We finish gears, rotors and similar parts under contract, and build the equipment that our crews run in customers' works. Edges are still broken by hand, which is slow and uneven. We need a twin-head spindle finishing machine: a turning tub of loose wet grit, into which two heads each lower a slowly turning part.

The operator loads each part outside the tub, without tools. A failure of air or power must not drop it. Its angle to the moving grit must be adjustable while it works. Liquid drains all the time and the grit stays. The machine stands indoors, wet and gritty, anchored to the floor inside the site's fence. Control cabinet, filters and power units may stand beside it and are not counted below.

We have a general machine and fabrication shop with a paint line. Outside suppliers do casting, forging, moulding, heat treatment, grinding, plating and rubber work.

| Target or limit | Value |
|---|---|
| Machines a year | 12 |
| Part, on each head | up to 23 kg and 406 mm across |
| Part's hub | bore 40 H8, keyway 12 to DIN 6885, length 32 ±0.4 mm |
| Drag of the grit on the largest part | 1.4 kN |
| Full fill, wet | 0.26 m³, 550 kg, at up to 48 rpm |
| Light fill | 0.18 m³, at up to 72 rpm |
| Grit size | 1.5 mm and more |
| Part's own speed | 0 to 25 rpm |
| One head into or out of the grit | 5 s at most |
| Motors on the machine | 11.74 kW in all |
| Length and height, in every position | 4.2 m and 2.4 m at most |
| Dry mass | 1,650 kg at most |
| Supply | 460 V three-phase 60 Hz; air at 6 bar |

The designer's answer:

**What the grit asks of the machine**

The part's 23 kg is the small load. The drag is 1.4 kN, sideways, at the end of a long spindle. Two parts dragged at a radius of 428 mm hold the tub back with 2 × 1.4 × 0.428 = 1.2 kN·m. The drag runs along the tub's circumference, so it tries to turn each head sideways, not to lift it.

**Two swinging heads on one line**

A six-axis robot at each end would give every angle. But 1.4 kN of side load calls for an arm of the 200 kg class. Such an arm weighs about a tonne, so two exceed the mass limit before there is a tub.

A vertical slide over the tub is simpler. The spindle unit measures about 1,090 mm from collet nose to release cylinder. Lifted 50 mm clear of the cabinet's top at 1,263 mm, it reaches 2,403 mm. That uses up the height limit before there is a slide to carry it, and the operator must load over the grit.

I choose an arm that swings about a level shaft 1,135 mm high, 1,000 mm from the tub's centre, with one arm at each end of the skid. The spindle goes from 8° below level to 84°. Outside the tub it swivels up to 70° aside for loading. Two 200 x 100 x 5 rails carry everything.

**A tub that keeps its grit at speed**

The tub is 1,219 mm across and 457 mm deep inside its lining, round a lined hub of 188 mm radius. The full fill lies 0.26 / 1.056 m² = 246 mm deep at rest. At 48 rpm a liquid would stand 433 mm higher at the wall than at the hub, about 462 mm up the wall. So the rim reaches inward to a radius of 545 mm, with a 45 mm lip that turns the grit back. At 72 rpm the slope more than doubles, hence the lighter fill and a speed cap in the controller.

Wall and floor are rolled and flat S235, lined with 12 mm NBR sheet. A polyurethane lining cast in one has no seams but needs a mould, which twelve tubs a year don't repay. Four stainless screens with 1 mm slots hold back 1.5 mm grit.

**Turning half a tonne from below**

1.2 kN·m at 72 rpm is 9.0 kW, or 10.3 kW through a drive of 88% efficiency. I take an 11 kW motor. With a 160 to 260 belt and a 15:1 worm reducer, 60 N·m becomes 60 × 1.625 × 15 × 0.88 = 1,290 N·m at 72 rpm.

An upright motor under the tub would save the belt. But it is 458 mm long and there are 397 mm between base plate and deck, so the rim would rise. The motor lies beside the reducer.

The tub turns on two 30216 taper roller bearings in a flanged standpipe that keeps the liquid below its upper seals.

**Swinging over the top and back**

The arm's weight passes over its shaft, so it must be pushed and held both ways. A 50/30 cylinder does this on a crank. At 90 bar its rod side pulls 11.3 kN; on the shortest lever, 140 mm, less friction, that is 1,500 N·m. Arm, head and part come to about 275 kg. Even if all of it hung 482 mm out, at the swivel axis, it would need 1,300 N·m.

An electric drive would add motors to a budget that is already spent, so the oil comes from a free-standing unit. Counterbalance valves hold the arm when the pump stops.

Stalled at the inner end, the cylinder presses its stop with 17.7 kN × 140/130 = 19 kN, and the weight adds 1.3 / 0.13 = 10 kN at most. Acting 285 mm above the beam, that bends a gusseted 20 mm plate to about 140 MPa; S235 of that thickness yields at 225 MPa.

**Holding the angle against the drag**

The swivel sees 1.4 kN × 0.876 m = 1,230 N·m. A rack and pinion actuator gives 35.3 kN × 0.05 m × 0.9 = 1,590 N·m at 180 bar, and dowels help the screws to carry it across the flat joints. In the tub the controller holds the swivel within 15°.

Tilt (10°) and depth (97 mm) are set once for a job, so they are moved by hand, with a turnbuckle and a screw, then clamped.

**A spindle above the splash**

Each spindle has a 0.37 kW brake motor and a 70:1 hollow-shaft reducer: 2 N·m × 70 × 0.57 = 80 N·m at 25 rpm. The 42CrMo4 spindle runs in two 32911 bearings. At the front one the drag bends it with 1.4 kN × 0.512 m = 720 N·m, or 44 MPa in a 55 mm section with a 16 mm bore. The seals sit in a fixed sleeve whose skirt covers the spindle's flange.

**A grip that needs air only to let go**

Disc springs pull a cone into a slit collet with 3.1 kN. The cone spreads the jaws in the bore. It then draws the collet back against 0.66 kN of light springs, so a lip behind the hub pulls the part on to the arbor with 2.4 kN. A fixed key turns the part. To release, a 102 mm air piston gives 4.9 kN at 6 bar, about 4.65 kN after its seals, against 4.3 kN of spring. A clamp closed by air would drop the part when the air fails.

**Steelwork for twelve a year**

One machine needs one to four of most pieces, which pays for no pattern or die. Frames are sawn tube, plates are laser-cut, and cabinet and pedestals are bent sheet. Holes and edges therefore lie in flat blanks, and thick plates are tapped instead of carrying loose nuts. On the welded frames only the faces that slide are milled, after welding. Housings, spindles and collets are turned from bar or hollow bar. Motors, reducers, bearings, cylinders, valves and the coupling are bought.

**Lines that cross a moving joint**

Motor leads, air, water and oil hoses run round each hub, through one clamp on the arm, and hang in a slack loop past the swing axis. A solenoid valve lets the rinse run only while the head is swung in.

**Building and servicing**

Skid and drive come first, then tray, bearing cartridge, lined tub, cabinet, pedestals, arms and heads. The coupling is split, so the reducer slides out from under the tub. The side panels lift off, and the belt covers come away sideways.

**Check against the brief**

- Twelve a year: met, with no made piece that needs a mould or die.
- Part of 23 kg and 406 mm: the mass is met, the full width is to be tested. At full swing its edge would lie at 428 + 203 = 631 mm, beyond the 609 mm wall, so a large part must be taught to stop short and lies less deep. How well the grit covers it there is to be tested.
- Hub: met; the collet's lip closes to 39.6 mm, the key is 11.8 mm wide, and the collet floats 0.8 mm forward and 0.6 mm back.
- Drag: met at the swivel. At the tub, with both heads centred, 1,290 N·m passes by only 7% on an assumed 88%: the makers of belt and reducer must confirm at least 82% between them. Swivelled 15°, the grip lies at 484 mm, and two parts may drag with only 1.3 kN each. The largest can't lie beyond about 609 − 203 = 406 mm, where two need 2 × 1.4 × 0.406 = 1.14 kN·m. Full drag beyond 1,290 / 2.8 = 461 mm, 55 mm outside the part's axis, would still overload the motor: to be tested. The collet's hold under full drag is to be tested.
- Fills and speeds: the drive hangs on the same efficiency; spilling to be tested.
- Grit size: met, 1 mm slots.
- Draining: met down to 30 mm above the tub's lined floor, where the slots begin; what lies lower stays in when the tub stands. May it, or must the windows start at the floor? How soon the slots clog is to be tested.
- Part's speed: 25 rpm, met; near standstill the motor's heating at full torque is to be worked out with its maker. 80 N·m balances the full drag only up to 57 mm off the part's axis; to be tested.
- Time: met for one head that starts centred, 76° at 22°/s = 3.5 s. From 70° aside it must be centred first. At 30°/s that would take 2.3 s more and miss the limit by 0.8 s, so the swivel turns at 90°/s. It centres in 0.8 s, which makes 4.3 s and takes 9.3 of the oil unit's 11 l/min. Whether the other 0.7 s covers starting and stopping both moves is to be tested. Two heads share the oil and take longer.
- Motors: 11 + 2 × 0.37 = 11.74 kW, met.
- Length about 3.7 m, height about 2.1 m: met, without the hoists.
- Dry mass: missed. Steelwork and bought units add up to about 1.9 t, by estimate, without the hoists. Thinner frames would cost stiffness against the drag: can your crews handle 1.9 t, and the hoists besides?
- Supply: 460 V met, air not shown. DIN 2093 lets these disc springs push 15% harder: 4.3 × 1.15 = 4.9 kN, more than the piston's 4.65 kN. Each stack must be measured and sorted, or the piston enlarged. Even at 4.3 kN, below about 5.6 bar the collet won't open.
- Wet and gritty place, anchored: not shown. The motors' enclosures must still be specified. Six anchors pass through the hollow levelling bolts; their load is to be worked out.
- Part held without air or power: met by springs, 2.4 kN against the part's 0.23 kN, and load-holding valves.
- Angle while working: met within 15° either way for parts up to 224 mm across, which reach 484 + 112 = 596 mm. The largest would reach 484 + 203 = 687 mm, past the wall, and where it just fits it has no swivel left. So its tilt is set 10° up for the job: swivelled 15°, the grip then lies 326 mm short of the tub's centre and 220 mm aside, and the edge at √(326² + 220²) + 203 = 596 mm. The controller keeps any part over 224 mm centred unless the operator has entered that its tilt is raised; it can't sense the tilt itself. Even at full depth its grip then stands about 50 mm above where a liquid would lie at 48 rpm, so only the part's outer side dips in. More depth won't help: the part's inner edge, 376 − 203 = 173 mm from the tub's centre, would strike the 188 mm hub. The 13 mm of room and the grit's cover are to be tested.
- Loading outside the tub, without tools: met for parts that can be lifted by hand, missed for heavy ones. With the spindle 70° aside the collet stands about 1.7 m high, so a heavy part needs a hoist. One must stand at each loading place. Where it stands, how it holds a part that slides on to the collet, whether it stays within 4.2 m and under 2.4 m, and what it adds to the mass have still to be worked out. It can't have an electric motor, since that budget is spent.

The tub has no brake but its inverter. It runs on when the power fails, and a plain switch on the fence's gate would let people in to it. So the gate gets a lock that a spring holds shut. Current opens it, once the tub's speed switch and a relay on the motor's leads both find the tub at rest; a button inside opens it at any time. A 1 kN tug at the gate would bend a 2 mm bracket, so the lock's is 6 mm thick. The swung-in spindle passes rim and floor by little more than 20 mm, an estimate still to be tested.

The model that follows has no hoists yet. They hold up its release, as do your answers and whatever else is still to be worked out above.

design.py (build123d, millimetres) builds the pieces and their assembly, and ends with product, the parts list, where each made piece names the folder of its shop programs. Its other words: bodies: what moves as one, the first standing still; joins: how the copies of a body hold; joints: a tree, each at 0 in the pose drawn; stops: copies that meet at the end of a range; loops: pins that close a linkage; couples: gears, screws, belts and cables; followers: pushed along until they touch; springs: their two ends; cables: drawn only; order: each copy with the way it comes from, and how far; show: about six seconds of the product at work; stands: false if it is held, hung or bolted down; mounted: what a wall, door or bench holds; carries: the load of its use; yearly: how many are made in a year; spec: the ratings, loads, sizes and flows of such a product; drives: what moves each axis; tools: tool points with their payload; tolerances: datums, sizes and fits that matter, by piece. Part 1 of 6:

FILE: design.py
"""Twin-head spindle abrasive finishing machine: a turning tub of wet grit between two swinging spindle heads, on one skid."""
import math
from collections import defaultdict

from build123d import *


# ---------------------------------------------------------------- fasteners
PITCH = {4: 0.7, 5: 0.8, 6: 1, 8: 1.25, 10: 1.5, 12: 1.75, 16: 2, 18: 1, 20: 2.5}
CLEAR = {4: 4.5, 5: 5.5, 6: 6.6, 8: 9, 10: 11, 12: 13.5, 16: 17.5}
HEX = {5: (8, 3.5, 4.7), 6: (10, 4, 5.2), 8: (13, 5.3, 6.8), 10: (16, 6.4, 8.4), 12: (18, 7.5, 10.8), 16: (24, 10, 14.8), 20: (30, 12.5, 18)}  # across flats, head, nut
WASHER = {8: (8.4, 16, 1.6), 12: (13, 24, 2.5), 16: (17, 30, 3)}  # bore, outside, thickness
CAP_HEAD = {4: (7, 3), 5: (8.5, 4), 6: (10, 5), 8: (13, 6), 10: (16, 8)}  # head, key
SUNK, NYLOC = 2.24, {12: 14.4, 16: 19.6}  # ISO 10642 head over shank; heights of ISO 7040 nuts
WAVE_T, WAVE_H = 1.6, 2.4  # DIN 137 B 16 wave washer: thickness, and height as fitted; it is 3.2 or more when free
CLINCH = {5: (6.4, 8.7, 2), 6: (8.7, 11, 4)}  # self-clinching nuts: hole, body, height
STUD, DOWEL, SWITCH_NUT = (5, 12, 6.5), 10, (18, 24, 4)  # weld stud: thread, length, flange; dowel pins; switch nut: thread, across flats, height
UNC_BOLT = (9.525, 1.588, 31.75, 14.3, 6)  # 3/8-16 x 1 1/4: thread, pitch, length, across flats, head
NIPPLE, CORD, CORD_GROOVE = 6, 2, 2.65  # thread of the grease ports; O-ring cord and the width of its groove

# ---------------------------------------------------------------- skid
SKID_L, RAIL_X, RAIL_Z = 3390, 410, 40
RAIL = (200, 100, 5, 12)  # width, height, wall, corner
RAIL_TOP, RAIL_INNER = RAIL_Z + RAIL[1], RAIL_X - RAIL[0] / 2
CROSS, CROSS_Z, CROSS_Y = (200, 80, 3, 8), 90, (-1510, -860, 860, 1510)  # inner pair
PAD_T = 20
SKID_TOP = RAIL_TOP + PAD_T
TAB_L, TAB_W, TAB_HOLE, TAB_Y = 290, 100, 245, (-1645, 0, 1645)
TAB_WINDOW = ((95, 0), 150, 60)  # under the rail
STRIP_W, STRIP_L = 95, 960
FOOT_BOLT_X, FOOT_BOLT_Y, FOOT_MID = 329, (-433, -145, 145, 433), -195
BASE_W, BASE_L, BASE_T = 930, 730, 12
BASE_TOP = RAIL_TOP + BASE_T
BASE_WINDOWS = [((35, 270), 370, 110), ((0, -55), 190, 330), ((210, -30), 70, 420), ((-420, 0), 150, 500)]  # middle, width, length
LEG, LEG_X, LEG_Y = (80, 80, 4, 8), (-RAIL_X, 300), 305  # the left pair stands clear of the belt
BEARER, BEARER_L = (80, 50, 4, 8), 1200
DECK_W, DECK_TOP, DECK_WINDOW = 320, 569, (208, 170, 70)  # deck

# ---------------------------------------------------------------- tub drive
WORM_Y, MOTOR_Y, BELT_X = -160, 560, -205
BELT_TAKE_UP = (-40, 50)  # the motor slides in to take the belt, and out to tension it
MOTOR_PLATE_X, MOTOR_PLATE_Y = (360, 300), (370, 705, 760)  # half widths on the rails and between the mounting strips; near edge, step, far edge
MOTOR_WINDOWS, MOTOR_WINDOW_L = [(-110, 100), (80, 150), (255, 80)], 310  # middle and width
NUT_BAR, PUSH_LUG, PUSH_Y, PUSH_Z = (30, 290, 12), (40, 30, 15), 347, 12  # tapped bars under the motor; lugs of the screws that push it: size, near face, height of the screw
MOTOR_H, MOTOR_SHAFT, MOTOR_NOSE, MOTOR_TOE = 159, 41.3, 72, 150  # NEMA 254T: shaft height, shaft, shoulder from the sheave's middle, outer edge of a foot
FEET_X, FEET_Y = (180, 390), (-127, 127)  # NEMA 254T foot holes, from the sheave's middle
MOTOR_FEET = [(x, y) for x in FEET_X for y in FEET_Y]
DRIVE_Z = BASE_TOP + MOTOR_H
REDUCER_TOP, REDUCER_FEET, REDUCER_HOLE = 371, [(x, y) for x in (-130, 130) for y in (-255, 140)], 16  # the wide holes let it be lined up with the tub shaft
SHIM = (50, 4, 13)  # side, thickness, slot: a pack of 0 to 8 under each foot takes up the welded stand's height and sets the coupling's gap
COUPLING_Z, COUPLING_GAP, COUPLING_FLOAT = 462, 8, 4  # elastomer wrap coupling: its middle, gap between the shafts, end float each way
COUPLING_BORE, COUPLING_NECK, COUPLING_HUB, COUPLING_TEETH = 70, 105, 84, (12, 16, 120, 150, 32)  # a hub: bore, outside, length; teeth: count, width, root and tip diameter, length
COUPLING_COVER, COUPLING_LUG, COUPLING_BOLTS = (168, 100, 5, 10), (104, 8, 45), [(x, z) for x in (-94, 94) for z in (-30, 30)]  # outside, length, wall, end; reach, thickness, half length
COUPLING_GUARD, COUPLING_GUARD_BOLTS = (112, 2, 35), [(-30, 136), (30, 136)]  # two halves under the deck: half width inside, thickness, flange
TUB_RATIO, SHEAVE_SMALL, SHEAVE_LARGE, SHEAVE_W, GROOVES = 15, 160, 260, 64, (-19, 0, 19)
SHEAVE_KEY, MOTOR_KEY = (9.5, 9.5, 50), (4.8, 4.8, 25)  # NEMA square keys, 3/8 and 3/16 inch
BELT_GUARD_T, BELT_GUARD_X, BELT_GUARD_Y, BELT_GUARD_H, BELT_GUARD_FOOT = 2, (-254, -170), (-314, 199, 712), 310, 36  # x: cover, back; y: end, joint of the covers, end
COVER_SCREWS, BACK_SCREWS = [(-276, y) for y in (-200, 100, 250, 660)], [(-192, y) for y in (-285, 200, 680)]
SHAFT_HOLE, SHROUD, SLOT_Y, SLOT_L = 52, (152.4, 4, 31), MOTOR_Y + sum(BELT_TAKE_UP) / 2, BELT_TAKE_UP[1] - BELT_TAKE_UP[0]
TUB_SENSOR = (WORM_Y, DRIVE_Z + 85)

# ---------------------------------------------------------------- tub shaft; steps are (diameter, from, to) and heights from the floor
TUB_BEARING = (80, 140, 28.25, 22)  # 30216: bore, outside, width, width of the cup
TUB_END, TUB_LOW, TUB_HIGH, SOCKET_Z, HUB_TOP = COUPLING_Z + COUPLING_GAP / 2, 584, 755, 795, 880
TUB_THREAD = (80, 2, TUB_END + COUPLING_HUB, 571)
TUB_WAIST = [(80.01, 614, 618, 79), (79, 618, 722), (79, 722, 726, 80.02)]  # a fourth figure is the diameter at which a cone ends
TUB_SHAFT = [(COUPLING_BORE + 0.02, TUB_END, TUB_THREAD[2]), (79.98, TUB_THREAD[2], 572), (80.01, 572, TUB_WAIST[0][1]), *TUB_WAIST,  # j6 under the cone that the nut sets, m5 under the other
             (80.02, TUB_WAIST[-1][2], TUB_HIGH), (100, TUB_HIGH, 787), (100, 787, SOCKET_Z, 94), (79.96, SOCKET_Z, HUB_TOP + 6)]
TUB_KEY, TUB_KEY_Z, SOCKET_KEY, SOCKET_KEY_Z = (20, 12, 80), TUB_END + COUPLING_HUB / 2, (22, 14, 70), 838
TRAY_T, TRAY_X, TRAY_Y, TRAY_H = 2.5, 666, 659.5, 87
TRAY_FLOOR = DECK_TOP + TRAY_T
DAM, SEAL_RING, SEAL_RING_BORE = (130, 2, 100), [(100, 0, 12), (100, 12, 16, 97)], [(80.06, 0, 16)]  # dam: radius, thickness, height
STANDPIPE = [(170, 566, TRAY_FLOOR), (240, TRAY_FLOOR, TRAY_FLOOR + PAD_T), (170, TRAY_FLOOR + PAD_T, 786)]
TUB_CUP_SEAT = TUB_BEARING[1] - 0.04  # N7
STANDPIPE_BORE = [(TUB_CUP_SEAT, STANDPIPE[0][1], TUB_LOW + TUB_BEARING[2]), (125, TUB_LOW + TUB_BEARING[2], TUB_HIGH - TUB_BEARING[2]), (TUB_CUP_SEAT, TUB_HIGH - TUB_BEARING[2], STANDPIPE[-1][2])]
STANDPIPE_PCD, TUB_SEAL, TUB_SEAL_Z = 210, (100, 140, 12), (568, 761, 773)  # every lip points up: fresh grease fills the housing and leaves at the top
GREASE_PORT, GREASE_AT = (150, 625), (480, 700)  # angle and height on the standpipe and in the dam; its nipple in the far wall
SOCKET, SOCKET_BORE, SOCKET_BOLTS = [(200, 777, HUB_TOP)], [(176, 777, SOCKET_Z), (80, SOCKET_Z, HUB_TOP)], (150, 8, 22.5)  # bolts: circle, count, first angle

# ---------------------------------------------------------------- tub
TUB_D, TUB_DEPTH, TUB_Z, TUB_FLOOR_T, TUB_WALL_T, LINING_T = 1219, 457, 667, 6, 5, 12
TUB_FLOOR = TUB_Z + TUB_FLOOR_T
WALL_R, TUB_TOP = TUB_D / 2 + LINING_T, TUB_FLOOR + LINING_T + TUB_DEPTH
RIM_LIP, RIM_T, LIP_T, LIP_H = 545, 4, 3, 45  # the curled rim that turns the grit back is a flat ring with a lip welded under its edge
# The full fill of 0.26 m3 (550 kg) is run at up to 48 rpm, and one of 0.18 m3 at up to 72 rpm; the controller caps the speed by the fill.
# That leaves 70 and 29 litres of room under the rim, of which two parts take 6. At full depth the collet's grip lies 100 under the grit at 48 rpm;
# at 72 rpm the grit stands against the wall, and the grip lies 30 under it with the head swivelled 15 degrees.
WALL_TOP = TUB_TOP - RIM_T
HUB_R, HUB_WALL, HUB_T, HUB_HOLE, HUB_CAP = 170, 6, 8, 80.6, (250, 10)  # a rolled drum under a top plate: inner radius, wall, plate, its hole for the shaft
HUB_OUT, BOLT_POCKET = HUB_R + HUB_WALL, 38  # round each bolt in the cap's lining
WINDOWS, WINDOW_ARC, WINDOW_Z = 4, 18, (TUB_FLOOR + 37, TUB_FLOOR + 137)  # drain windows
SCREEN_T, SCREEN_ARC, SCREEN_Z, SCREEN_SLOTS = 1, 24, (WINDOW_Z[0] - 23, WINDOW_Z[1] + 23), 21  # 1 mm slots, for grit of 1.5 mm and more
SCREEN_SCREWS = [(a, z) for a in (-10.5, 10.5) for z in (WINDOW_Z[0] - 10, WINDOW_Z[1] + 10)]

# ---------------------------------------------------------------- cabinet
CAB, CAB_T, CAB_Z, CAB_TOP, OPENING, SEAM = 657, 2, 580, 1263, 572, 0.07
RETURN, SKIRT, SKIRT_HALF, COLLAR_H = 40, 68, 612, 34
APRON_Z = (TUB_TOP + 10, CAB_TOP - CAB_T - COLLAR_H + 10)  # lapped behind the collar, it reaches down to the tub's rim
TRAY_SCREWS, DRAIN_AT, DRAIN = [(x, 632) for x in (-390, 390)], (-560, 560), (60.3, 3.9, 110)  # 2 inch drain pipe
SWITCH_SCREWS, STAY_SCREWS, CLIP_SCREWS = [(465, 1226), (569, 1226)], [(521, 1098), (612, 1066)], [(0, 1107), (0, 1173)]
LATCH_AT, LATCH_BARREL, LATCH_NUT, LATCH_CAM = (595, 1105), (22, 20, 16), (27, 5), (33, 18, 3)  # barrel: thread, across flats, length; nut: across flats, height; cam: reach, width, thickness
SWITCH_BRACKET_T, DOOR_SWITCH, DOOR_SWITCH_AT, DOOR_GAP = 3, (88, 25, 13), (-590, 1070), 6  # switch and actuator: length, width, depth; y and z
DOOR_SWITCH_SCREWS, DOOR_SWITCH_GRIP = (-32, 32), 7
DOOR_SWITCH_X = CAB - 2 * DOOR_SWITCH[2] - DOOR_GAP
DOOR_LEAD, GROMMET = (330, 690), 14  # hole for the door switch's lead
STOP_BOX, STOP_SCREWS, CAB_STOP = (100, 76, 76), [(26, -22), (26, 22)], (572, 878)
PANEL_T, PANEL_HALF, PANEL_Z, PANEL_LIP, PANEL_SCREW_Z = 2, 652, 590, 32, 1230
PANEL_FOOT = (600, 45)  # half length and width of the flange that stiffens its lower edge
HANDLE_Y, HANDLE_Z, HANDLE_SPAN = 242, 952, 120
DOSE_PIPE, DOSE_CLIPS, DOSE_BEND = 14, (-585, -600), (90, 42, 90, 60)  # compound pipe
DOSE_Y, CLIP_X, TAIL = DOSE_CLIPS[1] - 10, 16, (8, 36)  # hose tail: its corner from the pipe's end, its tip from the corner

# ---------------------------------------------------------------- drip trays: x across, y toward the outer end; the far one is drawn upside down
# They are shipped in the tub. At work each stands on its bracket at the left of a pedestal, under the head's loading place, and drains into the tub.
DRIP_T, DRIP_LIP, LIP_RELIEF, STRAP_T = 1.5, 28, 4, 3
FAR_PAN, FAR_CRANK = [(0, -655), (0, 0), (-350, 0), (-555, -420), (-595, -665), (-215, -665)], 8
FAR_SPOUT = [(0, 0), (380, 0), (565, 640), (265, 555), (93, 150), (75, 142)]  # from the crank's inner end
NEAR_PAN, NEAR_SKIRT = [(0, 0), (0, -1090), (300, -1177), (300, -560), (210, -380), (188, -215), (224, -185), (245, 0)], (82, 52)  # the end turned down: angle, length
LEG_ANGLE, LEG_FOOT, LEG_END, LEG_PITCH = 70, 60, 18, 200  # of a leg to its tray; welded foot; past its screw; between two legs
NARROW_LEG, NARROW_LEG_AT = (45, 42, 185, 100), (-305, -345)  # width, first bend, lengths
WIDE_LEG, NEAR_LEG_AT = (100, 200), (175, -574)  # width, length
GRIP, GRIP_X = (60, 205, 14, 90), 215  # width, length, bend, length
TRAY_BRACKET, BRACKET_AT, TRAY_HOLES, PAD_SCREWS = (340, 135, 74, 100), (310, 70), (-130, 70), [(329, 96), (329, 214)]  # length, foot, bend, upright
NEAR_SLOPE, NEAR_YAW, CAPTIVE = 5, 22, (10, 16, 24)  # as they stand at work; captive screw: hole, knob, height
LONG_LEG_X, LONG_LEG_RISE = (round(LEG_PITCH * f(math.radians(NEAR_SLOPE)), 1) for f in (math.cos, math.sin))  # the near tray's outer leg: from the inner one, and longer by
TRAY_LIFT, TRAY_CLEAR = {"near": 1350, "far": 1150}, 2400  # lifted so far, it can be turned beside a centred head; clear of the whole machine
STOWED = {"near": ((493, 333), (-36, 24, 16), (0.1, 0.3, 1)), "far": ((-57, -363), (-23, 23, -8.3), (0.6, 0.35, 1))}  # where it rests: on the cabinet, on its own underside; yaw, pitch, roll; the way out

# ---------------------------------------------------------------- pedestal: y from the swing axis toward the tub
SWING_Y, CHEEK_X, CHEEK_T, CHEEK_R, CHEEK_FLANGE = 1000, 355, 5, 8, 55
CHEEK_IN, CHEEK_REAR, CHEEK_FRONT, CHEEK_STEP = CHEEK_X - CHEEK_T, -595, 210, -215
FOOT_W, FOOT_L, FOOT_T = 50, 920, 8
CHEEK_Z, CHEEK_TOP, CAP_T, PAD_Z = SKID_TOP + FOOT_T, 1056, 4, 1045
PAD_IN, PAD_FRONT, PEDESTAL_TOP = 187, 245, PAD_Z + PAD_T
REAR_SCREWS, PIPE_38, PIPE_12 = [(322, z) for z in (290, 602, 915)], (16.7, 1.337), (21, 1.814)  # G3/8 and R1/2: outside, pitch
HOSE_WINDOW, DATA_PLATE, DATA_PLATE_AT = (-348, 535, 115, 130), (112, 104, 0.8), (-514, 475)
AIR_AT, AIR_SCREWS, PEDESTAL_STOP = (-405, 890), [(-58, 0), (66, 0)], (-200, 700)
AIR_LINE, AIR_ENDS, REGULATOR_X, AIR_PORTS, AIR_BORE = 32, (-82, 96), 10, (8, -8), 15  # the air's way through the unit: from the cheek; end faces, regulator, the collet's two ports; bore
SUPPLY_L, RISER_L, MAKE_UP, ELBOW, INLET_VALVE_L, INLET_BALL = 200, 90, 13, 28, 56, 24  # the two pipe nipples, how far each screws in, the elbow's centre to face; the ball valve
RIB_Y, RIB_T, FRONT_T = -184, 5, 3
TERMINAL_AT, TERMINAL_SCREWS, EARTH_AT = (0, 262), [(-130, 0), (130, 0)], (-200, 330)
GLAND_L, GLAND_PITCH, GLAND_ROWS, SIDE_GLANDS = 20, 30, (25, 65), (72, 47, 22)  # of the terminal box, from its back
BEAM, BEAM_AT, STOP_BEAM_Z = (100, 100, 4, 8), (50, 420), 930
HOSE_CLAMP, CLAMP_PLATE, HOSE_CLAMP_X = (53, 30, 32, 29, 13), (55, 5, 11), (138, 225)  # DIN 3015-3, on the cylinder beam: length, width, height, pitch, hose; length, thickness, boss
SOLENOID_AT, SOLENOID_SCREWS, SOLENOID_TAIL, SOLENOID_LEAD = (288, 760), [(-26, 0), (26, 0)], (45, 17), (0, -56, 56)  # rinse water, behind the right rib
LIMIT_AT, LIMIT_SCREWS, GATE_BRACKET = (525, -1335, 620), [(-14, -30), (14, -30)], (6, 24, 26)  # the gate's lock; its bracket: thickness, reach, flange
PILLOW_H, PILLOW_X, PILLOW_BOLTS = 69.8, 222, 92  # UCP212
SWING_Z = PEDESTAL_TOP + PILLOW_H
STOP_PLATE_W, STOP_PLATE_T, STOP_FACE, STOP_RISE, STOP_X, GUSSET_T, GUSSET_X = 200, 20, 40, 130, 71, 8, (46, 88)
STOP_BEAM_Y, STOP_TOP = CHEEK_FRONT - FRONT_T - BEAM[0] / 2, SWING_Z + STOP_RISE + 30
STOP_PLATE_Y = STOP_BEAM_Y - BEAM[0] / 2 - STOP_PLATE_T
PILLOW_L, SHEAR_BLOCK, STOP_WINDOW = 241, (40, 20, 12), ((-10, 1140), 70, 240)
POST_AT, POST, POST_T, BOX_SCREWS = (-215, 215), (50, 290), 8, [(0, -25), (0, 25)]
BOX_SEATS = {"near": (160, 18), "far": (245, -18)}  # height on the post and lean of each junction box

# ---------------------------------------------------------------- arm: u along the tilt plate toward the tub, n square to it, from the swing axis
# At every tilt and depth, and 15 degrees of swivel, the spindle swings in clear of collar, rim and floor by 20 or more; a large part is taught to stop short.
SLOPE, SWING_BACK, SWING_IN = 36, -28, 48
ARM_IN, ARM_T = 65, 12
ARM_OUT = ARM_IN + ARM_T
CRANK, CYLINDER_FOOT, PIN_D, EYE_W = (-174, -180), (50, 530), 25, 30
PIVOT, CLAMP, JACK_FOOT, JACK_TOP, TILT_RANGE, BOLT_HOLE = (-387, -28), (-508, -50), (-484, -214), (-613, -38), (-10, 0), 16.5  # the tilt only raises the spindle from where it stands
SWING_SHAFT, SWING_KEY = (60, 530), (18, 11, 70)
ARM_HUB, ARM_HUB_BORE = [(120, -ARM_IN, ARM_IN)], [(64, -ARM_IN, 6 - ARM_IN), (60.06, 6 - ARM_IN, ARM_IN)]
WEB = (-470, -90, -130, 10)  # from, to, n, thickness
PIN_BOSS, JACK_BOSS, JACK_EYE, JACK_HOLE = (50, 25.3, ARM_IN - EYE_W / 2 - 1), (30, 17, ARM_IN - 10.5), 20, 16.2
PIN_GROOVE = (23.9, 1.3, 2 * ARM_OUT + 1)
CYLINDER_PIN = [(35, -6, 0), (24.95, 0, 2 * ARM_OUT + 6)]
GUARD_X, GUARD_T, GUARD_R = 180, 2, 697
GUARD_TOP, GUARD_EDGES, GUARD_BARS, GUARD_SCREW_X = 8.5, (10.5, 34, 91), (13.5, 34.8, 45.5, 87), 155  # degrees under the tilt plate's line
GUARD_BAR, SKIN_T, SKIN_CORNER = (30, 6), 2, 10
LOOM_CLAMP, LOOM_CLAMP_AT, LOOM_SCREW = (62, 58), (-300, -120), 46  # bore and stand-off; place; to its screw
LOOM_X, BIGHT_X, LOOM_N = 125, 115, -123  # middle of the loom on the arm and under it; its lines lie at (inward, downward, diameter) from there
LOOM = {"motor": (12, 7, 11), "brake": (12, -7, 9), "water": (0, 7, 10), "earth": (0, -7, 5), "air 0": (-11, 7, 8), "air 1": (-11, -7, 8),
        "collet": (0, -15, 5), "oil 0": (-30, 0, 13), "oil 1": (-30, -15, 13), "sensor": (-30, 14, 6)}
STANDOFFS, STANDOFF_D = [(-580, -170), (-330, -190), (-110, -70)], 22

# ---------------------------------------------------------------- tilt plate and depth slide
TILT_W, TILT_U, TILT_N, TILT_T = 240, (-685, -180), 8, 25
TRACK_U, TRACK_SKIM = -656, 1  # the slide's track is milled flat after welding, from here to the front
TILT_TOP, BLOCK_N = TILT_N + TILT_T - TRACK_SKIM, TILT_N + TILT_T
TILT_WINDOW, SLIDE_WINDOW = ((0, -446), 80, 186), (80, 230)
KEEL_OUT, CLEVIS_BOLTS = ARM_IN - 0.3, [(x, JACK_TOP[0] + u) for x in (-32, 32) for u in (-26, 26)]
BLOCK, SCREW_X, SCREW_N = (80, 85), -18, 86
GIB_U, GIB_X, GIB_H, GIB_SCREW_X, GIB_SCREWS = (-655, -273), (72, 120), 18, 98, range(-634, -293, 85)
SWIVEL_U, SLIDE_U, SHOE, SLIDE_TUBE, SLIDE_TOP_T = -482, (-618, -328), (172, 10), (120, 80, 6, 12), 15
SHOE_LAND, SHOE_HOLES = (18, 9), [(x, u) for x in (-40, 40) for u in (40, 145, 250)]  # width and height of the edges under the gibs; holes that hold it on the mill
SLIDE_END_T, SHOE_PLAY, DEPTH_IN, SLIDE_LOCKS = 15, 0.1, 76, [(x, u) for x in (-81, 81) for u in (-530, -450)]  # lock screws
DEPTH_SCREW = [(16, -202, -20.7), (27.8, -20.7, -WAVE_H), (15.9, -WAVE_H, SLIDE_END_T), (12, SLIDE_END_T, 33)]  # from the slide's rear face
DEPTH_RELIEFS = [(13, DEPTH_SCREW[0][2] - 4, 4), (9.5, SLIDE_END_T, 3)]  # diameter, from, width
DEPTH_BACK = round(TILT_U[0] + TILT_T - DEPTH_SCREW[1][1] - SLIDE_U[0], 1)
SLIDE_TOP_N = TILT_TOP + SHOE[1] + SLIDE_TUBE[1]
MOUNT_N = SLIDE_TOP_N + SLIDE_TOP_T
ACTUATOR_N = MOUNT_N + PAD_T
MOUNT_BOLTS, ACTUATOR_BOLTS = [(x, u) for x in (-98, 98) for u in (-114, 114)], [(x, u) for x in (-40, 40) for u in (-40, 40)]
SLIDE_END_W, ACTUATOR_PLATE_U, SLIDE_CORNER = 112, -352, 14  # the upper plate ends short of the slide's top
DEPTH_STOP_U = SLIDE_U[1] + DEPTH_IN + CAP_HEAD[10][0] / 2

# ---------------------------------------------------------------- head: x toward the motor, y along the spindle, from the swivel axis
SWIVEL, SWIVEL_BACK, SWIVEL_OUT = 33, -20, 70
RACK_Y, RACK_N, PINION_R, RACK_ENDS, ACTUATOR_TOP = 52, 212, 50, (-285, 505), 268
HUB_N, PLATE_N, CASE_N, CASE_TOP = 272, 352, 372, 616
PINION_D, PINION_JOURNAL, PINION_TOP, HEAD_DOWELS = 65, 75, PLATE_N - 2, [(-80, 0), (80, 0)]
HEAD_HUB, HEAD_HUB_BORE, HEAD_HUB_PCD, HEAD_KEY, HEAD_KEY_N = [(135, HUB_N, PLATE_N)], [(PINION_D - 0.02, HUB_N, PLATE_N)], 95, (18, 11, 70), 311
SWIVEL_DOWEL, ACTUATOR_DOWELS, HUB_DOWELS = (12, 35), [(-60, 0), (60, 0)], (HEAD_HUB_PCD, 2, 60)  # they carry the swivel's torque
CASE_X, CASE_Y, SPINDLE_N, WORM_N, SPINDLE_RATIO = 100, 62, 536, 460, 70
CASE_FEET = [(x, y) for x in (-80, 80) for y in (-42, 42)]
CASE_TOPS, CASE_SIDES, CASE_PCD = [(x, y) for x in (-78, 78) for y in (-44, 44)], [(y, 400) for y in (-40, 40)], 100
CASE_EARTH = (70, 410)
BELL_X, C_FACE, SPINDLE_MOTOR = 165, (114.3, 149.2, 15.9), (165, 295)  # NEMA 56C: pilot, bolt circle, shaft; diameter, length
BRACKET_T, BRACKET_R, BRACKET_Y, BRACKET_N = 6, 6, -158, 368
PANCAKE, PANCAKE_PCD, PANCAKE_SINK = (140, 52), 122, 13
COLLET_SWITCH = (-132, SPINDLE_N + 25.5, 114)  # y and n of its face, and from there to its lead
GUARD_SEAM, RINSE_TIP, RINSE_T, RINSE_PIPE, RINSE_Y, RINSE_CLIPS = -24, (35, 312), 4, 14, (50, 290), (135, 225)
RINSE_N = CASE_TOP + RINSE_T + RINSE_PIPE / 2 + 1
VALVE_L, VALVE_SOCKET, NOZZLE = 76, 14, (10, 85, 30, 45, 40)  # nozzle: tube, straight, radius, bend, straight

# ---------------------------------------------------------------- spindle: along its axis from the swivel axis
SPINDLE_BEARING = (55, 80, 17, 14)  # 32911
REAR_BEARING, FRONT_BEARING, FLANGE_U, NOSE_U = 81, 372, 400, 416
SPINDLE_BORE, SPINDLE_SEAL, SPINDLE_SEAL_U, NOSE_D = 16, (65, 85, 10), (377, 387), 92
SPINDLE_THREAD, SPINDLE_KEY = (55, 2, 68, 83), (10, 8, 50)
SPINDLE_WAIST = [(55.01, 100, 104, 54), (54, 104, 350), (54, 350, 354, 55.02)]
SPINDLE = [(34.97, -72, SPINDLE_THREAD[2]), (54.98, SPINDLE_THREAD[2], 84), (55.01, 84, SPINDLE_WAIST[0][1]), *SPINDLE_WAIST, (55.02, SPINDLE_WAIST[-1][2], FRONT_BEARING),
           (61, FRONT_BEARING, SPINDLE_SEAL_U[0], SPINDLE_SEAL[0]), (SPINDLE_SEAL[0], SPINDLE_SEAL_U[0], FLANGE_U), (NOSE_D, FLANGE_U, NOSE_U), (39.97, NOSE_U, 422)]
SPINDLE_INSIDE = [(25.1, -72, -60), (SPINDLE_BORE, -60, SPINDLE[-1][2])]
MOUNT_D, MOUNT_U, REGISTER, HOUSING_SCREWS = 136, 106, 90, (116, 6)  # the reducer's output flange: outside, face, bore; screw circle and count
CASE_COVER, CASE_NECK, COVER_BOLTS, CAST_RIB = (180, 8), (112, 92), (156, 6, 30), 10  # its cover: outside, thickness; its neck: outside, end; bolts; thickness of the ribs
HOUSING_D, HOUSING_FLANGE_U, HOUSING_WAIST_U = 91, MOUNT_U + 14, (135, 328, 340)
HOUSING_WAIST = [(80, *HOUSING_WAIST_U[:2]), (80, *HOUSING_WAIST_U[1:], HOUSING_D)]
HOUSING = [(REGISTER - 0.02, REAR_BEARING, MOUNT_U), (MOUNT_D, MOUNT_U, HOUSING_FLANGE_U), (HOUSING_D, HOUSING_FLANGE_U, HOUSING_WAIST_U[0]), *HOUSING_WAIST, (HOUSING_D, HOUSING_WAIST_U[2], 353), (90, 353, 374)]
SPINDLE_CUP_SEAT, CUP_BACKS = SPINDLE_BEARING[1] - 0.03, (REAR_BEARING + SPINDLE_BEARING[2], FRONT_BEARING - SPINDLE_BEARING[2])  # N7
HOUSING_BORE = [(SPINDLE_CUP_SEAT, REAR_BEARING, CUP_BACKS[0]), (68, *CUP_BACKS), (SPINDLE_CUP_SEAT, CUP_BACKS[1], HOUSING[-1][2])]
HOUSING_RING, HOUSING_NIPPLES = (87, 360), (170, 300)  # O-ring: bore, start of its groove; a grease nipple toward each bearing
SLEEVE, SLEEVE_SCREWS, SLEEVE_SCREW_U = [(100, HOUSING_WAIST_U[2], 455)], (30, 150, 270), 347  # the screws lie on the wet side of the O-ring
SLEEVE_GROOVE = (HOUSING[-1][0], SLEEVE_SCREW_U - 2.7, 5.4)  # for their tips: diameter, start, width
SLEEVE_BORE = [(HOUSING_D + 0.1, SLEEVE[0][1], 354), (HOUSING_D + 0.1, 354, 356, 90.1), (90.1, 356, HOUSING[-1][2]),  # its wider mouth takes the tapped holes past the O-ring
               (72, HOUSING[-1][2], SPINDLE_SEAL_U[0]), (SPINDLE_SEAL[1] - 0.03, SPINDLE_SEAL_U[0], FLANGE_U - 2), (NOSE_D + 2, FLANGE_U - 2, SLEEVE[0][2])]
# Pull-back collet for a hub 32 +-0.4 long with a 40 H8 bore; a shorter one takes a spacer ring. The cone spreads the jaws, then draws the collet back
# against its spring until the jaws' lip, behind the hub, pulls that on to the arbor's face with 2.4 kN.
ARBOR_FLANGE, ARBOR_PCD, COLLET_U, COLLET_FACE, PART_HUB = 438, 78, 746, 834, 32
COLLET_D, COLLET_PLAY, COLLET_FLOAT = 40.02, 0.03, (0.8, 0.6)  # both its lands slide in the arbor's ground bore: forward to the key, back to a shoulder
COLLET_DISCS = (4, 35.5, 18.3, 0.9, 1.55)  # DIN 2093 C 35.5: count, outside, bore, thickness, pitch; each 2.05 high when free: 470 N with the collet forward, 660 N clamped
COLLET_SPIGOT = (35.6, COLLET_U - 3, COLLET_U)  # it follows the discs into the arbor's pocket, which guides all four
COLLET_SPRING_U, COLLET_SEAT = COLLET_SPIGOT[1] - COLLET_DISCS[0] * COLLET_DISCS[4], COLLET_U - COLLET_FLOAT[1]
ARBOR = [(NOSE_D, NOSE_U, ARBOR_FLANGE), (62, ARBOR_FLANGE, COLLET_FACE)]
ARBOR_BORE = [(40, NOSE_U, 424), (30, 424, COLLET_SPRING_U), (36, COLLET_SPRING_U, COLLET_SEAT), (COLLET_D + COLLET_PLAY, COLLET_SEAT, COLLET_FACE)]
JAW_END, JAW_LIP, COLLET_END = COLLET_FACE + PART_HUB, (41.6, 2), 876  # lip: diameter, width; it closes to 39.6 over its corners when released
CONE_U, CONE_ANGLE, CONE_SMALL, CONE_HEAD = 852, 18, 17, (35, COLLET_END + 0.5, 880)  # with no part on, the cone's head lands on the collet's nose
CONE_LARGE, CONE_NECK = (round(CONE_SMALL + 2 * (u - CONE_U) * math.tan(math.radians(CONE_ANGLE)), 2) for u in (COLLET_END, CONE_HEAD[1]))
CONE = [(CONE_SMALL, CONE_U, CONE_HEAD[1], CONE_NECK), CONE_HEAD]
COLLET_WAIST, COLLET_RING = [(COLLET_D, 763, 769, 35), (35, 769, 805), (35, 805, 811, COLLET_D)], (39, 756)  # the jaws bend here; O-ring in the arbor: bore, start of its groove
COLLET = [COLLET_SPIGOT, (COLLET_D, COLLET_U, COLLET_WAIST[0][1]), *COLLET_WAIST, (COLLET_D, COLLET_WAIST[-1][2], JAW_END),
          (JAW_LIP[0], JAW_END, JAW_END + JAW_LIP[1]), (JAW_LIP[0], JAW_END + JAW_LIP[1], COLLET_END, 37)]  # the nose leads the part on
COLLET_BORE = [(30, COLLET_SPIGOT[1], 812), (25, 812, 848), (25, 848, 850.4, CONE_SMALL), (CONE_SMALL, 850.4, CONE_U), (CONE_SMALL, CONE_U, COLLET_END, CONE_LARGE)]
SLIT, SLIT_SAW, SLIT_FLOOR, SLIT_U = 5, 63, 7.5, 790  # width; the saw, its nearest reach to the axis, and where its centre stops
DRIVE_KEY, DRIVE_KEY_R, DRIVE_KEY_U = 12, (18.2, 22.8, 30.2), (820, 828, 852)  # width; inner face, tongue, foot; seat, foot, tip
KEY_TONGUE = (11.8, COLLET_FACE - 0.5)  # width and start of what enters the DIN 6885 keyway of a 40 mm bore, 12 JS9 or P9
KEY_SLOT, KEY_SCREW_R, KEY_LEAD, KEY_ANGLE = DRIVE_KEY + 0.06, 26.7, 2, 45
KEY_BED = (17.6, DRIVE_KEY_U[0] - COLLET_FLOAT[0], 8, DRIVE_KEY + 0.5)  # a tee in the middle of a jaw, which the key turns and stops: floor, start, width across and along
DISCS = (18, 50, 25.4, 2, 2.8)  # DIN 2093 B 50, each 3.4 high when free: 3.1 kN clamped, 4.3 kN released
DRAW, PISTON_GAP = 5.5, 2.5  # to release; from drawbar to piston
STACK_U = SPINDLE[0][1] - DISCS[0] * DISCS[4]
SPRING_CAP = [(45, STACK_U - 10, STACK_U), (25.04, STACK_U, SPINDLE_INSIDE[0][2] - DRAW)]
DRAWBAR_U = (-150, CONE[-1][2] + 7)

MIN, MAX = (Align.CENTER, Align.CENTER, Align.MIN), (Align.CENTER, Align.CENTER, Align.MAX)
UP, DOWN, X, Y = Vector(0, 0, 1), Vector(0, 0, -1), Vector(1, 0, 0), Vector(0, 1, 0)


# ================================================================ features that many pieces share
def polar(r, degrees):
    return r * math.cos(math.radians(degrees)), r * math.sin(math.radians(degrees))


def circle_of(pcd, count, start=0):
    return [polar(pcd / 2, start + 360 * k / count) for k in range(count)]


def turn(point, degrees, about=(0, 0)):
    (c, s), x, y = polar(1, degrees), point[0] - about[0], point[1] - about[1]
    return about[0] + x * c - y * s, about[1] + x * s + y * c


def spot(origin, z=UP, x=None):
    """A place whose z points the given way."""
    z = Vector(z).normalized()
    return Location(Plane(origin, x_dir=x or (Y if abs(z.X) > 0.9 else X - z * z.X), z_dir=z))


def outline(points):
    """A face through corners (x, y), or (x, y, radius) where they are rounded."""
    with BuildSketch() as sketch:
        with BuildLine():
            Polyline(*[p[:2] for p in points], close=True)
        make_face()
        for x, y, radius in (p for p in points if len(p) == 3):
            fillet(sketch.vertices().sort_by_distance((x, y, 0))[0], radius)
    face = sketch.sketch.face()
    return face if face.normal_at().Z > 0 else -face


def circles(d, points):
    with Locations(*points):
        Circle(d / 2, mode=Mode.SUBTRACT)


def window(middle, w, length, r=20):
    with Locations(middle):
        RectangleRounded(w, length, r, mode=Mode.SUBTRACT)


def bore(d, depth, places):
    """Holes from each place along its -z."""
    with Locations(*places):
        Cylinder(d / 2, depth, align=MAX, mode=Mode.SUBTRACT)


def dowel_seats(d, depth, places, z):
    """In a bought unit's foot: a hole for one dowel and a slot along x for the other, so that their distance may vary"""
    fit = d + 0.03
    bore(fit, depth, [spot((*places[0], z), DOWN)])
    with BuildSketch(Plane((*places[1], z))) as slot_plan:
        SlotCenterToCenter(3, fit)
    extrude(slot_plan.sketch, depth, mode=Mode.SUBTRACT)


def tap_blind(d, depth, places):
    """Tapped holes with the tap drill three pitches deeper."""
    bore(d, depth, places)
    bore(round(d - PITCH[d], 1), depth + 3 * PITCH[d], places)


def sink(d, depth, places):
    with Locations(*places):
        CounterSinkHole(CLEAR[d] / 2, SUNK * d / 2, depth, 90)


def rod(d, start, end, mode=Mode.ADD):
    start, end = Vector(start), Vector(end)
    with Locations(spot(start, end - start)):
        Cylinder(d / 2, (end - start).length, align=MIN, mode=mode)


def block(x, y, z, r=0, mode=Mode.ADD):
    """A block between pairs of x, y and z, its edges rounded by r."""
    solid = Solid.make_box(x[1] - x[0], y[1] - y[0], z[1] - z[0], Plane((x[0], y[0], z[0])))
    add(solid.fillet(r, solid.edges()) if r else solid, mode=mode)


def hexagon(flats, start, end, mode=Mode.ADD):
    start, end = Vector(start), Vector(end)
    face = Face(Wire.make_polygon([(*p, 0) for p in circle_of(flats / math.cos(math.pi / 6), 6)]))
    extrude(spot(start, end - start) * face, (end - start).length, dir=end - start, mode=mode)


def hollow_section(size):
    w, h, wall, r = size
    with BuildSketch() as section:
        RectangleRounded(w, h, r)
        RectangleRounded(w - 2 * wall, h - 2 * wall, r - wall, mode=Mode.SUBTRACT)
    return section.sketch


def contour(steps, edge=0.8, inside=False):
    """(radius, z) along turned steps, with a chamfer on each corner that stands out."""
    out, points = -1 if inside else 1, []
    for k, (d, z0, z1, *end) in enumerate(steps):
        r0, r1 = d / 2, (end[0] if end else d) / 2
        before = (steps[k - 1][3:] or steps[k - 1])[0] / 2 if k else r0 - 9 * out
        after = steps[k + 1][0] / 2 if k + 1 < len(steps) else r1 - 9 * out
        lead = 0 if end else edge
        points += [(r0 - out * lead, z0), (r0, z0 + lead)] if out * (r0 - before) > 2 * edge else [(r0, z0 + (0.5 if 0 < abs(r0 - before) < 0.3 else 0))]
        points += [(r1, z1 - lead), (r1 - out * lead, z1)] if out * (r1 - after) > 2 * edge else [(r1, z1)]
    return [p for k, p in enumerate(points) if not k or math.dist(p, points[k - 1]) > 1e-6]


def turned(outside, inside=None, edge=0.8):
    """The half section of a turned piece about z."""
    core = contour(inside, edge, True)[::-1] if inside else [(0, outside[-1][2]), (0, outside[0][1])]
    return Plane.XZ * outline(contour(outside, edge) + core)


def lathe(points, place=Location(), mode=Mode.ADD):
    add(place * Solid.revolve(Plane.XZ * outline(points), 360, Axis.Z), mode=mode)


def keyseat(key, d, z, place=Location()):
    """A DIN 6885 seat on the +x side of a shaft about z."""
    w, h, length = key
    face = Plane((key_floor(key, d), 0, z), x_dir=UP, z_dir=X) * slot(length, w)
    extrude(place * face, h, mode=Mode.SUBTRACT)


def slot(length, w):
    with BuildSketch() as sketch:
        SlotOverall(length, w)
    return sketch.sketch


def key_floor(key, d):
    return round(d / 2 - 0.6 * key[1], 1)


def key_roof(key, d):
    return key_floor(key, d) + key[1] + 0.3


def keyway(key, d, z):
    block((0, key_roof(key, d)), (-key[0] / 2, key[0] / 2), z, mode=Mode.SUBTRACT)


def flange(plane, a, b, t, r, angle, shape):
    """Bends a flange from the edge a to b of the sheet on plane (metal to the left, angle toward +z).
    shape: its flat length, or a face with x from b to a and y outward. Returns the flange's plane."""
    a, b = plane.from_local_coords((*a, 0)), plane.from_local_coords((*b, 0))
    along, rise = (a - b).normalized(), plane.z_dir * t
    hinge = Axis(b + plane.z_dir * (t + r if angle > 0 else -r), along if angle > 0 else -along)
    add(Solid.revolve(Face(Wire.make_polygon([a, b, b + rise, a + rise])), abs(angle), hinge))
    new = Plane(hinge.position + (b - hinge.position).rotate(hinge, abs(angle)), x_dir=along, z_dir=plane.z_dir.rotate(hinge, abs(angle)))
    width = (a - b).length
    face = outline([(0, 0), (width, 0), (width, shape), (0, shape)]) if isinstance(shape, (int, float)) else shape
    extrude(new * face, t, dir=new.z_dir)
    return new


def shell(r, t, z, arc=360, middle=180, mode=Mode.ADD):
    """Part of a cylinder about z: inner radius, thickness, pair of heights, arc and the angle of its middle."""
    face = Plane.XZ * outline([(r, z[0]), (r + t, z[0]), (r + t, z[1]), (r, z[1])])
    add(Solid.revolve(face, arc, Axis.Z).rotate(Axis.Z, middle - arc / 2), mode=mode)


def radial(r, degrees, z):
    return spot((*polar(r, degrees), z), (*polar(1, degrees), 0), UP)


def ring_groove(d, z):
    shell(d / 2, CORD, (z, z + CORD_GROOVE), mode=Mode.SUBTRACT)


# ================================================================ skid and tub stand
def make_rail():
    with BuildPart() as rail:
        extrude(Plane.XZ * hollow_section(RAIL), SKID_L / 2, both=True)
    return rail.part


def make_cross_member():
    with BuildPart() as member:
        extrude(Plane.YZ * hollow_section(CROSS), RAIL_INNER, both=True)
    return member.part


def make_foot_tab():
    with BuildPart() as tab:
        with BuildSketch():
            Rectangle(TAB_L, TAB_W, align=(Align.MIN, Align.CENTER))
            circles(20, [(TAB_HOLE, 0)])
            window(*TAB_WINDOW)
        extrude(amount=PAD_T)
    return tab.part


def make_mounting_strip():
    with BuildPart() as strip:
        with BuildSketch():
            Rectangle(STRIP_W, STRIP_L, align=(Align.MIN, Align.CENTER))
            circles(12, [(FOOT_BOLT_X - RAIL_INNER, y) for y in FOOT_BOLT_Y])
        extrude(amount=PAD_T)
    return strip.part


def make_base_plate():
    with BuildPart() as plate:
        with BuildSketch():
            Rectangle(BASE_W, BASE_L)
            circles(12, REDUCER_FEET)
            circles(8, [p for p in COVER_SCREWS + BACK_SCREWS if p[1] < BASE_L / 2])
            for size in BASE_WINDOWS:  # for cables, and to the reducer's oil drain
                window(*size)
        extrude(amount=BASE_T)
    return plate.part


def make_leg():
    with BuildPart() as leg:
        extrude(hollow_section(LEG), DECK_TOP - BEARER[1] - BASE_TOP)
    return leg.part


def make_bearer():
    with BuildPart() as bearer:
        extrude(Plane.YZ * hollow_section(BEARER), BEARER_L / 2, both=True)
    return bearer.part


def make_deck():
    with BuildPart() as deck:
        with BuildSketch():
            Rectangle(DECK_W, 2 * LEG_Y - BEARER[0])
            circles(STANDPIPE[0][0] + 1, [(0, 0)])
            circles(12, circle_of(STANDPIPE_PCD, 6))
            circles(8, [(x, s * y) for x, y in COUPLING_GUARD_BOLTS for s in (-1, 1)])
            for s in (-1, 1):
                window((0, s * DECK_WINDOW[0]), *DECK_WINDOW[1:])
        extrude(amount=PAD_T)
    return deck.part


def make_coupling_guard():
    half, t, lip = COUPLING_GUARD
    face, edge, low, high = Plane((0, half, 0), x_dir=-X, z_dir=Y), half - t, REDUCER_TOP + t, DECK_TOP - PAD_T - 2 * t
    with BuildPart() as guard:
        extrude(face * outline([(-edge, low), (edge, low), (edge, high), (-edge, high)]), t)
        flange(face, (edge - 2 * t, high), (2 * t - edge, high), t, t, 90, lip)
        for a, b in (((edge, low), (edge, high)), ((-edge, high), (-edge, low))):
            flange(face, a, b, t, t, -90, edge - 1)
        bore(CLEAR[8], t, [(*p, DECK_TOP - PAD_T) for p in COUPLING_GUARD_BOLTS])
    return guard.part

def make_motor_plate():
    (wide, narrow), (near, step, far) = MOTOR_PLATE_X, MOTOR_PLATE_Y
    half = [(wide, near, 12), (wide, step, 12), (narrow, step, 6), (narrow, far, 12)]
    with BuildPart() as plate:
        with BuildSketch():
            add(outline(half + [(-x, y, r) for x, y, r in half[::-1]]))
            with Locations(*[(BELT_X + x, SLOT_Y + y) for x, y in MOTOR_FEET]):  # slots to tension the belt
                SlotOverall(SLOT_L + CLEAR[12], CLEAR[12], rotation=90, mode=Mode.SUBTRACT)
            circles(8, [p for p in COVER_SCREWS + BACK_SCREWS if p[1] > near])
            for x, w in MOTOR_WINDOWS:
                window((x, MOTOR_Y), w, MOTOR_WINDOW_L)
        extrude(amount=BASE_T)
    return plate.part


def make_nut_bar():
    with BuildPart() as bar:  # slides with the motor under its plate, so that the foot bolts are worked from above
        with BuildSketch():
            RectangleRounded(*NUT_BAR[:2], 4)
            circles(12, [(0, y) for y in FEET_Y])
        extrude(amount=NUT_BAR[2])
    return bar.part


def make_push_lug():
    w, h, t = PUSH_LUG
    with BuildPart() as lug:
        with BuildSketch():
            add(outline([(-w / 2, 0), (w / 2, 0), (w / 2, h, 8), (-w / 2, h, 8)]))
            circles(12, [(0, PUSH_Z)])
        extrude(amount=t)
    return lug.part


def make_belt_guard_back():
    t, face = BELT_GUARD_T, Plane.YZ.offset(BELT_GUARD_X[1])
    y0, y1, low, high = BELT_GUARD_Y[0] + 2 * t, BELT_GUARD_Y[2] - 2 * t, BASE_TOP + 2 * t, BASE_TOP + BELT_GUARD_H - t - 1
    with BuildPart() as back:
        with BuildSketch(face):
            add(outline([(y0, low), (y1, low), (y1, high), (y0, high)]))
            circles(SHAFT_HOLE, [(WORM_Y, DRIVE_Z)])
            with Locations((SLOT_Y, DRIVE_Z)):
                SlotOverall(SHAFT_HOLE + SLOT_L, SHAFT_HOLE, mode=Mode.SUBTRACT)
        extrude(amount=t)
        flange(face, (y0 + 2 * t, low), (y1 - 2 * t, low), t, t, -90, BELT_GUARD_FOOT)
        for a, b in (((y1, low + 2 * t), (y1, high)), ((y0, high), (y0, low + 2 * t))):
            flange(face, a, b, t, t, -90, BELT_GUARD_X[1] - BELT_GUARD_X[0] - 2 * t - 2)
        bore(CLEAR[8], t, [(*p, BASE_TOP + t) for p in BACK_SCREWS])
    return back.part


def make_shaft_shroud():
    return boss((SHROUD[0], SHROUD[0] - 2 * SHROUD[1], SHROUD[2]))


def belt_cover(y0, y1):
    t, face = BELT_GUARD_T, Plane.YZ.offset(BELT_GUARD_X[0])
    low, high = BASE_TOP + 2 * t, BASE_TOP + BELT_GUARD_H - 2 * t
    with BuildPart() as cover:  # bolted by its foot, outside
        extrude(face * outline([(y0, low), (y1, low), (y1, high), (y0, high)]), t)
        flange(face, (y0, low), (y1, low), t, t, -90, BELT_GUARD_FOOT)
        flange(face, (y1, high), (y0, high), t, t, 90, BELT_GUARD_X[1] - BELT_GUARD_X[0] - t)
        bore(CLEAR[8], t, [(x, y, BASE_TOP + t) for x, y in COVER_SCREWS if y0 < y < y1])
    return cover.part


def make_near_belt_cover():
    with BuildPart() as cover:
        add(belt_cover(BELT_GUARD_Y[0], BELT_GUARD_Y[1] - 1))
        bore(SWITCH_NUT[0] + 0.5, BELT_GUARD_T, [spot((BELT_GUARD_X[0], *TUB_SENSOR), -X)])
    return cover.part


def make_far_belt_cover():
    return belt_cover(BELT_GUARD_Y[1] + 1, BELT_GUARD_Y[2])


# ================================================================ tub and its shaft
def make_tub_shaft():
    with BuildPart() as shaft:
        revolve(turned(TUB_SHAFT, edge=1.5), Axis.Z)
        keyseat(TUB_KEY, COUPLING_BORE, TUB_KEY_Z)
        keyseat(SOCKET_KEY, 80, SOCKET_KEY_Z)
        tap_blind(16, 32, [(0, 0, TUB_SHAFT[-1][2])])
    return shaft.part


def grease_port():
    return radial(STANDPIPE[-1][0] / 2, *GREASE_PORT)


def make_tub_bearing_housing():
    with BuildPart() as housing:
        revolve(turned(STANDPIPE, STANDPIPE_BORE), Axis.Z)
        bore(CLEAR[12], PAD_T, [(*p, STANDPIPE[1][2]) for p in circle_of(STANDPIPE_PCD, 6)])
        bore(NIPPLE, 30, [grease_port()])
    return housing.part


def make_seal_ring():
    with BuildPart() as ring:  # between the nut and the lower bearing; the lowest seal runs on it
        revolve(turned(SEAL_RING, SEAL_RING_BORE), Axis.Z)
    return ring.part


def make_tub_socket():
    with BuildPart() as socket:  # its skirt slings water clear of the seals
        revolve(turned(SOCKET, SOCKET_BORE), Axis.Z)
        keyway(SOCKET_KEY, 80, (SOCKET_Z, HUB_TOP))
        tap_blind(16, 26, [(*p, HUB_TOP) for p in circle_of(*SOCKET_BOLTS)])
    return socket.part


def make_tub_hub():
    with BuildPart() as hub:
        shell(HUB_R, HUB_WALL, (TUB_FLOOR, HUB_TOP))
    return hub.part


def make_hub_top():
    with BuildPart() as top:
        with BuildSketch():
            Circle(HUB_OUT - HUB_WALL / 2)
            circles(HUB_HOLE, [(0, 0)])
            circles(CLEAR[16], circle_of(*SOCKET_BOLTS))
        extrude(amount=HUB_T)
    return top.part


def cap_bolts():
    return [(0, 0), *circle_of(*SOCKET_BOLTS)]


def make_hub_cap():
    with BuildPart() as cap:
        with BuildSketch():
            Circle(HUB_CAP[0] / 2)
            circles(CLEAR[16], cap_bolts())
        extrude(amount=HUB_CAP[1])
    return cap.part


def make_tub_floor():
    with BuildPart() as floor:
        with BuildSketch():
            Circle(WALL_R + TUB_WALL_T + 6)
            circles(2 * (HUB_R - HUB_WALL), [(0, 0)])
        extrude(amount=TUB_FLOOR_T)
    return floor.part


def window_angles():
    return [45 + 360 * k / WINDOWS for k in range(WINDOWS)]


def make_tub_wall():
    with BuildPart() as wall:
        shell(WALL_R, TUB_WALL_T, (TUB_FLOOR, WALL_TOP))
        for angle in window_angles():
            shell(WALL_R - 1, TUB_WALL_T + 2, WINDOW_Z, WINDOW_ARC, angle, Mode.SUBTRACT)
        bore(5, TUB_WALL_T + 2, [radial(WALL_R + TUB_WALL_T + 1, angle + a, z) for angle in window_angles() for a, z in SCREEN_SCREWS])
    return wall.part


def make_tub_rim():
    with BuildPart() as rim:
        with BuildSketch():
            Circle(WALL_R + TUB_WALL_T / 2)
            Circle(RIM_LIP, mode=Mode.SUBTRACT)
        extrude(amount=RIM_T)
    return rim.part


def make_rim_lip():
    with BuildPart() as lip:
        shell(RIM_LIP, LIP_T, (0, LIP_H))
    return lip.part


def make_wall_lining():
    with BuildPart() as lining:
        shell(TUB_D / 2, LINING_T, (TUB_FLOOR + LINING_T, WALL_TOP))
        for angle in window_angles():
            shell(TUB_D / 2 - 1, LINING_T + 2, WINDOW_Z, WINDOW_ARC, angle, Mode.SUBTRACT)
    return lining.part


def make_floor_lining():
    return boss((2 * WALL_R - 2, 2 * HUB_OUT + 8, LINING_T))


def make_rim_lining():
    return boss((TUB_D, 2 * (RIM_LIP + LIP_T), LINING_T))


def make_cap_lining():
    with BuildPart() as lining:  # the bolts' heads lie sunk in it
        with BuildSketch():
            Circle(HUB_CAP[0] / 2)
            circles(BOLT_POCKET, cap_bolts())
        extrude(amount=LINING_T)
    return lining.part


def make_hub_lining():
    with BuildPart() as lining:
        shell(HUB_OUT, LINING_T, (TUB_FLOOR + LINING_T, HUB_TOP + HUB_T + LINING_T))
    return lining.part


def make_top_lining():
    return boss((2 * HUB_OUT, HUB_CAP[0] + 1, LINING_T))


def screen_slots():
    return [(k - (SCREEN_SLOTS - 1) / 2) * 0.8 for k in range(SCREEN_SLOTS)]


def make_screen():
    r = WALL_R + TUB_WALL_T
    with BuildPart() as screen:
        shell(r, SCREEN_T, SCREEN_Z, SCREEN_ARC, 0)
        with Locations(*[radial(r, a, sum(WINDOW_Z) / 2) for a in screen_slots()]):
            Box(WINDOW_Z[1] - WINDOW_Z[0] - 10, SCREEN_T, 6, mode=Mode.SUBTRACT)
        bore(CLEAR[5], 4, [radial(r + 2, a, z) for a, z in SCREEN_SCREWS])
    return screen.part


# ================================================================ cabinet
def make_tray():
    t = TRAY_T
    x, y, high = TRAY_X - 2 * t, TRAY_Y - 2 * t, TRAY_H - 2 * t
    side = lambda w, ear: outline([(0, 0), (w, 0), (w, 3), (w + ear, 3), (w + ear, high), (-ear, high), (-ear, 3), (0, 3)])
    with BuildPart() as tray:  # the seal welds in its four corners are not drawn
        with BuildSketch():
            Rectangle(2 * x, 2 * y)
            circles(STANDPIPE[0][0] + 1, [(0, 0)])
            circles(CLEAR[12], circle_of(STANDPIPE_PCD, 6))
            circles(DRAIN[0] - 2 * DRAIN[1], [DRAIN_AT])
        extrude(amount=t)
        for s in (-1, 1):
            flange(Plane.XY, (-s * (x - 3), -s * y), (s * (x - 3), -s * y), t, t, 90, side(2 * x - 6, 2.6 + t))
            flange(Plane.XY, (s * x, -s * (y - 3)), (s * x, s * (y - 3)), t, t, 90, side(2 * y - 6, 3 + 2 * t))
        bore(CLEAR[6], t, [spot((u, s * TRAY_Y, z - DECK_TOP), s * Y) for s in (-1, 1) for u, z in TRAY_SCREWS])
    return tray.part


def dam_grommet():
    return radial(DAM[0] + DAM[1], GREASE_PORT[0], GREASE_PORT[1] - TRAY_FLOOR)


def make_tray_dam():
    with BuildPart() as dam:  # keeps the liquid from the holes under the standpipe
        shell(DAM[0], DAM[1], (0, DAM[2]))
        bore(GROMMET, 2 * DAM[1], [dam_grommet()])
    return dam.part


def make_drain_pipe():
    with BuildPart() as pipe:
        with BuildSketch():
            Circle(DRAIN[0] / 2)
            Circle(DRAIN[0] / 2 - DRAIN[1], mode=Mode.SUBTRACT)
        extrude(amount=DRAIN[2])
    return pipe.part


def top_quarter():
    """A quarter of the cabinet's top: its outer edge lies on y = 0, the opening toward +y."""
    edge = CAB - 2 * CAB_T
    with BuildSketch() as quarter:
        add(outline([(SEAM - edge, 0), (edge - SEAM, 0), (0, edge - SEAM)]))
        circles(2 * OPENING, [(0, edge)])
    return quarter.sketch.face()


def end_wall(holes):
    t, edge, face = CAB_T, CAB - 2 * CAB_T, Plane((0, -CAB, 0), x_dir=-X, z_dir=Y)
    top = CAB_TOP - 2 * t
    with BuildPart() as wall:
        extrude(face * outline([(-edge, CAB_Z), (edge, CAB_Z), (edge, top), (-edge, top)]), t)
        flange(face, (edge - SEAM, top), (SEAM - edge, top), t, t, 90, Pos(edge - SEAM, 0) * top_quarter())
        flange(face, (edge, CAB_Z), (edge, top - 6), t, t, 90, RETURN - 2 * t)
        flange(face, (-edge, top - 6), (-edge, CAB_Z), t, t, 90, RETURN - 2 * t)
        for d, points in [(CLINCH[6][0], TRAY_SCREWS + CLIP_SCREWS), (CLEAR[8], SWITCH_SCREWS), (CLEAR[5], STAY_SCREWS), (GROMMET, [DOOR_LEAD]), *holes]:
            bore(d, t, [spot((x, -CAB, z), -Y) for x, z in points])
    return wall.part


def make_near_wall():
    return end_wall([])


def stop_box_holes():
    return [(-CAB_STOP[0] - x, CAB_STOP[1] + z) for x, z in STOP_SCREWS]


def make_far_wall():
    return end_wall([(CLINCH[5][0], stop_box_holes()), (17, [GREASE_AT])])
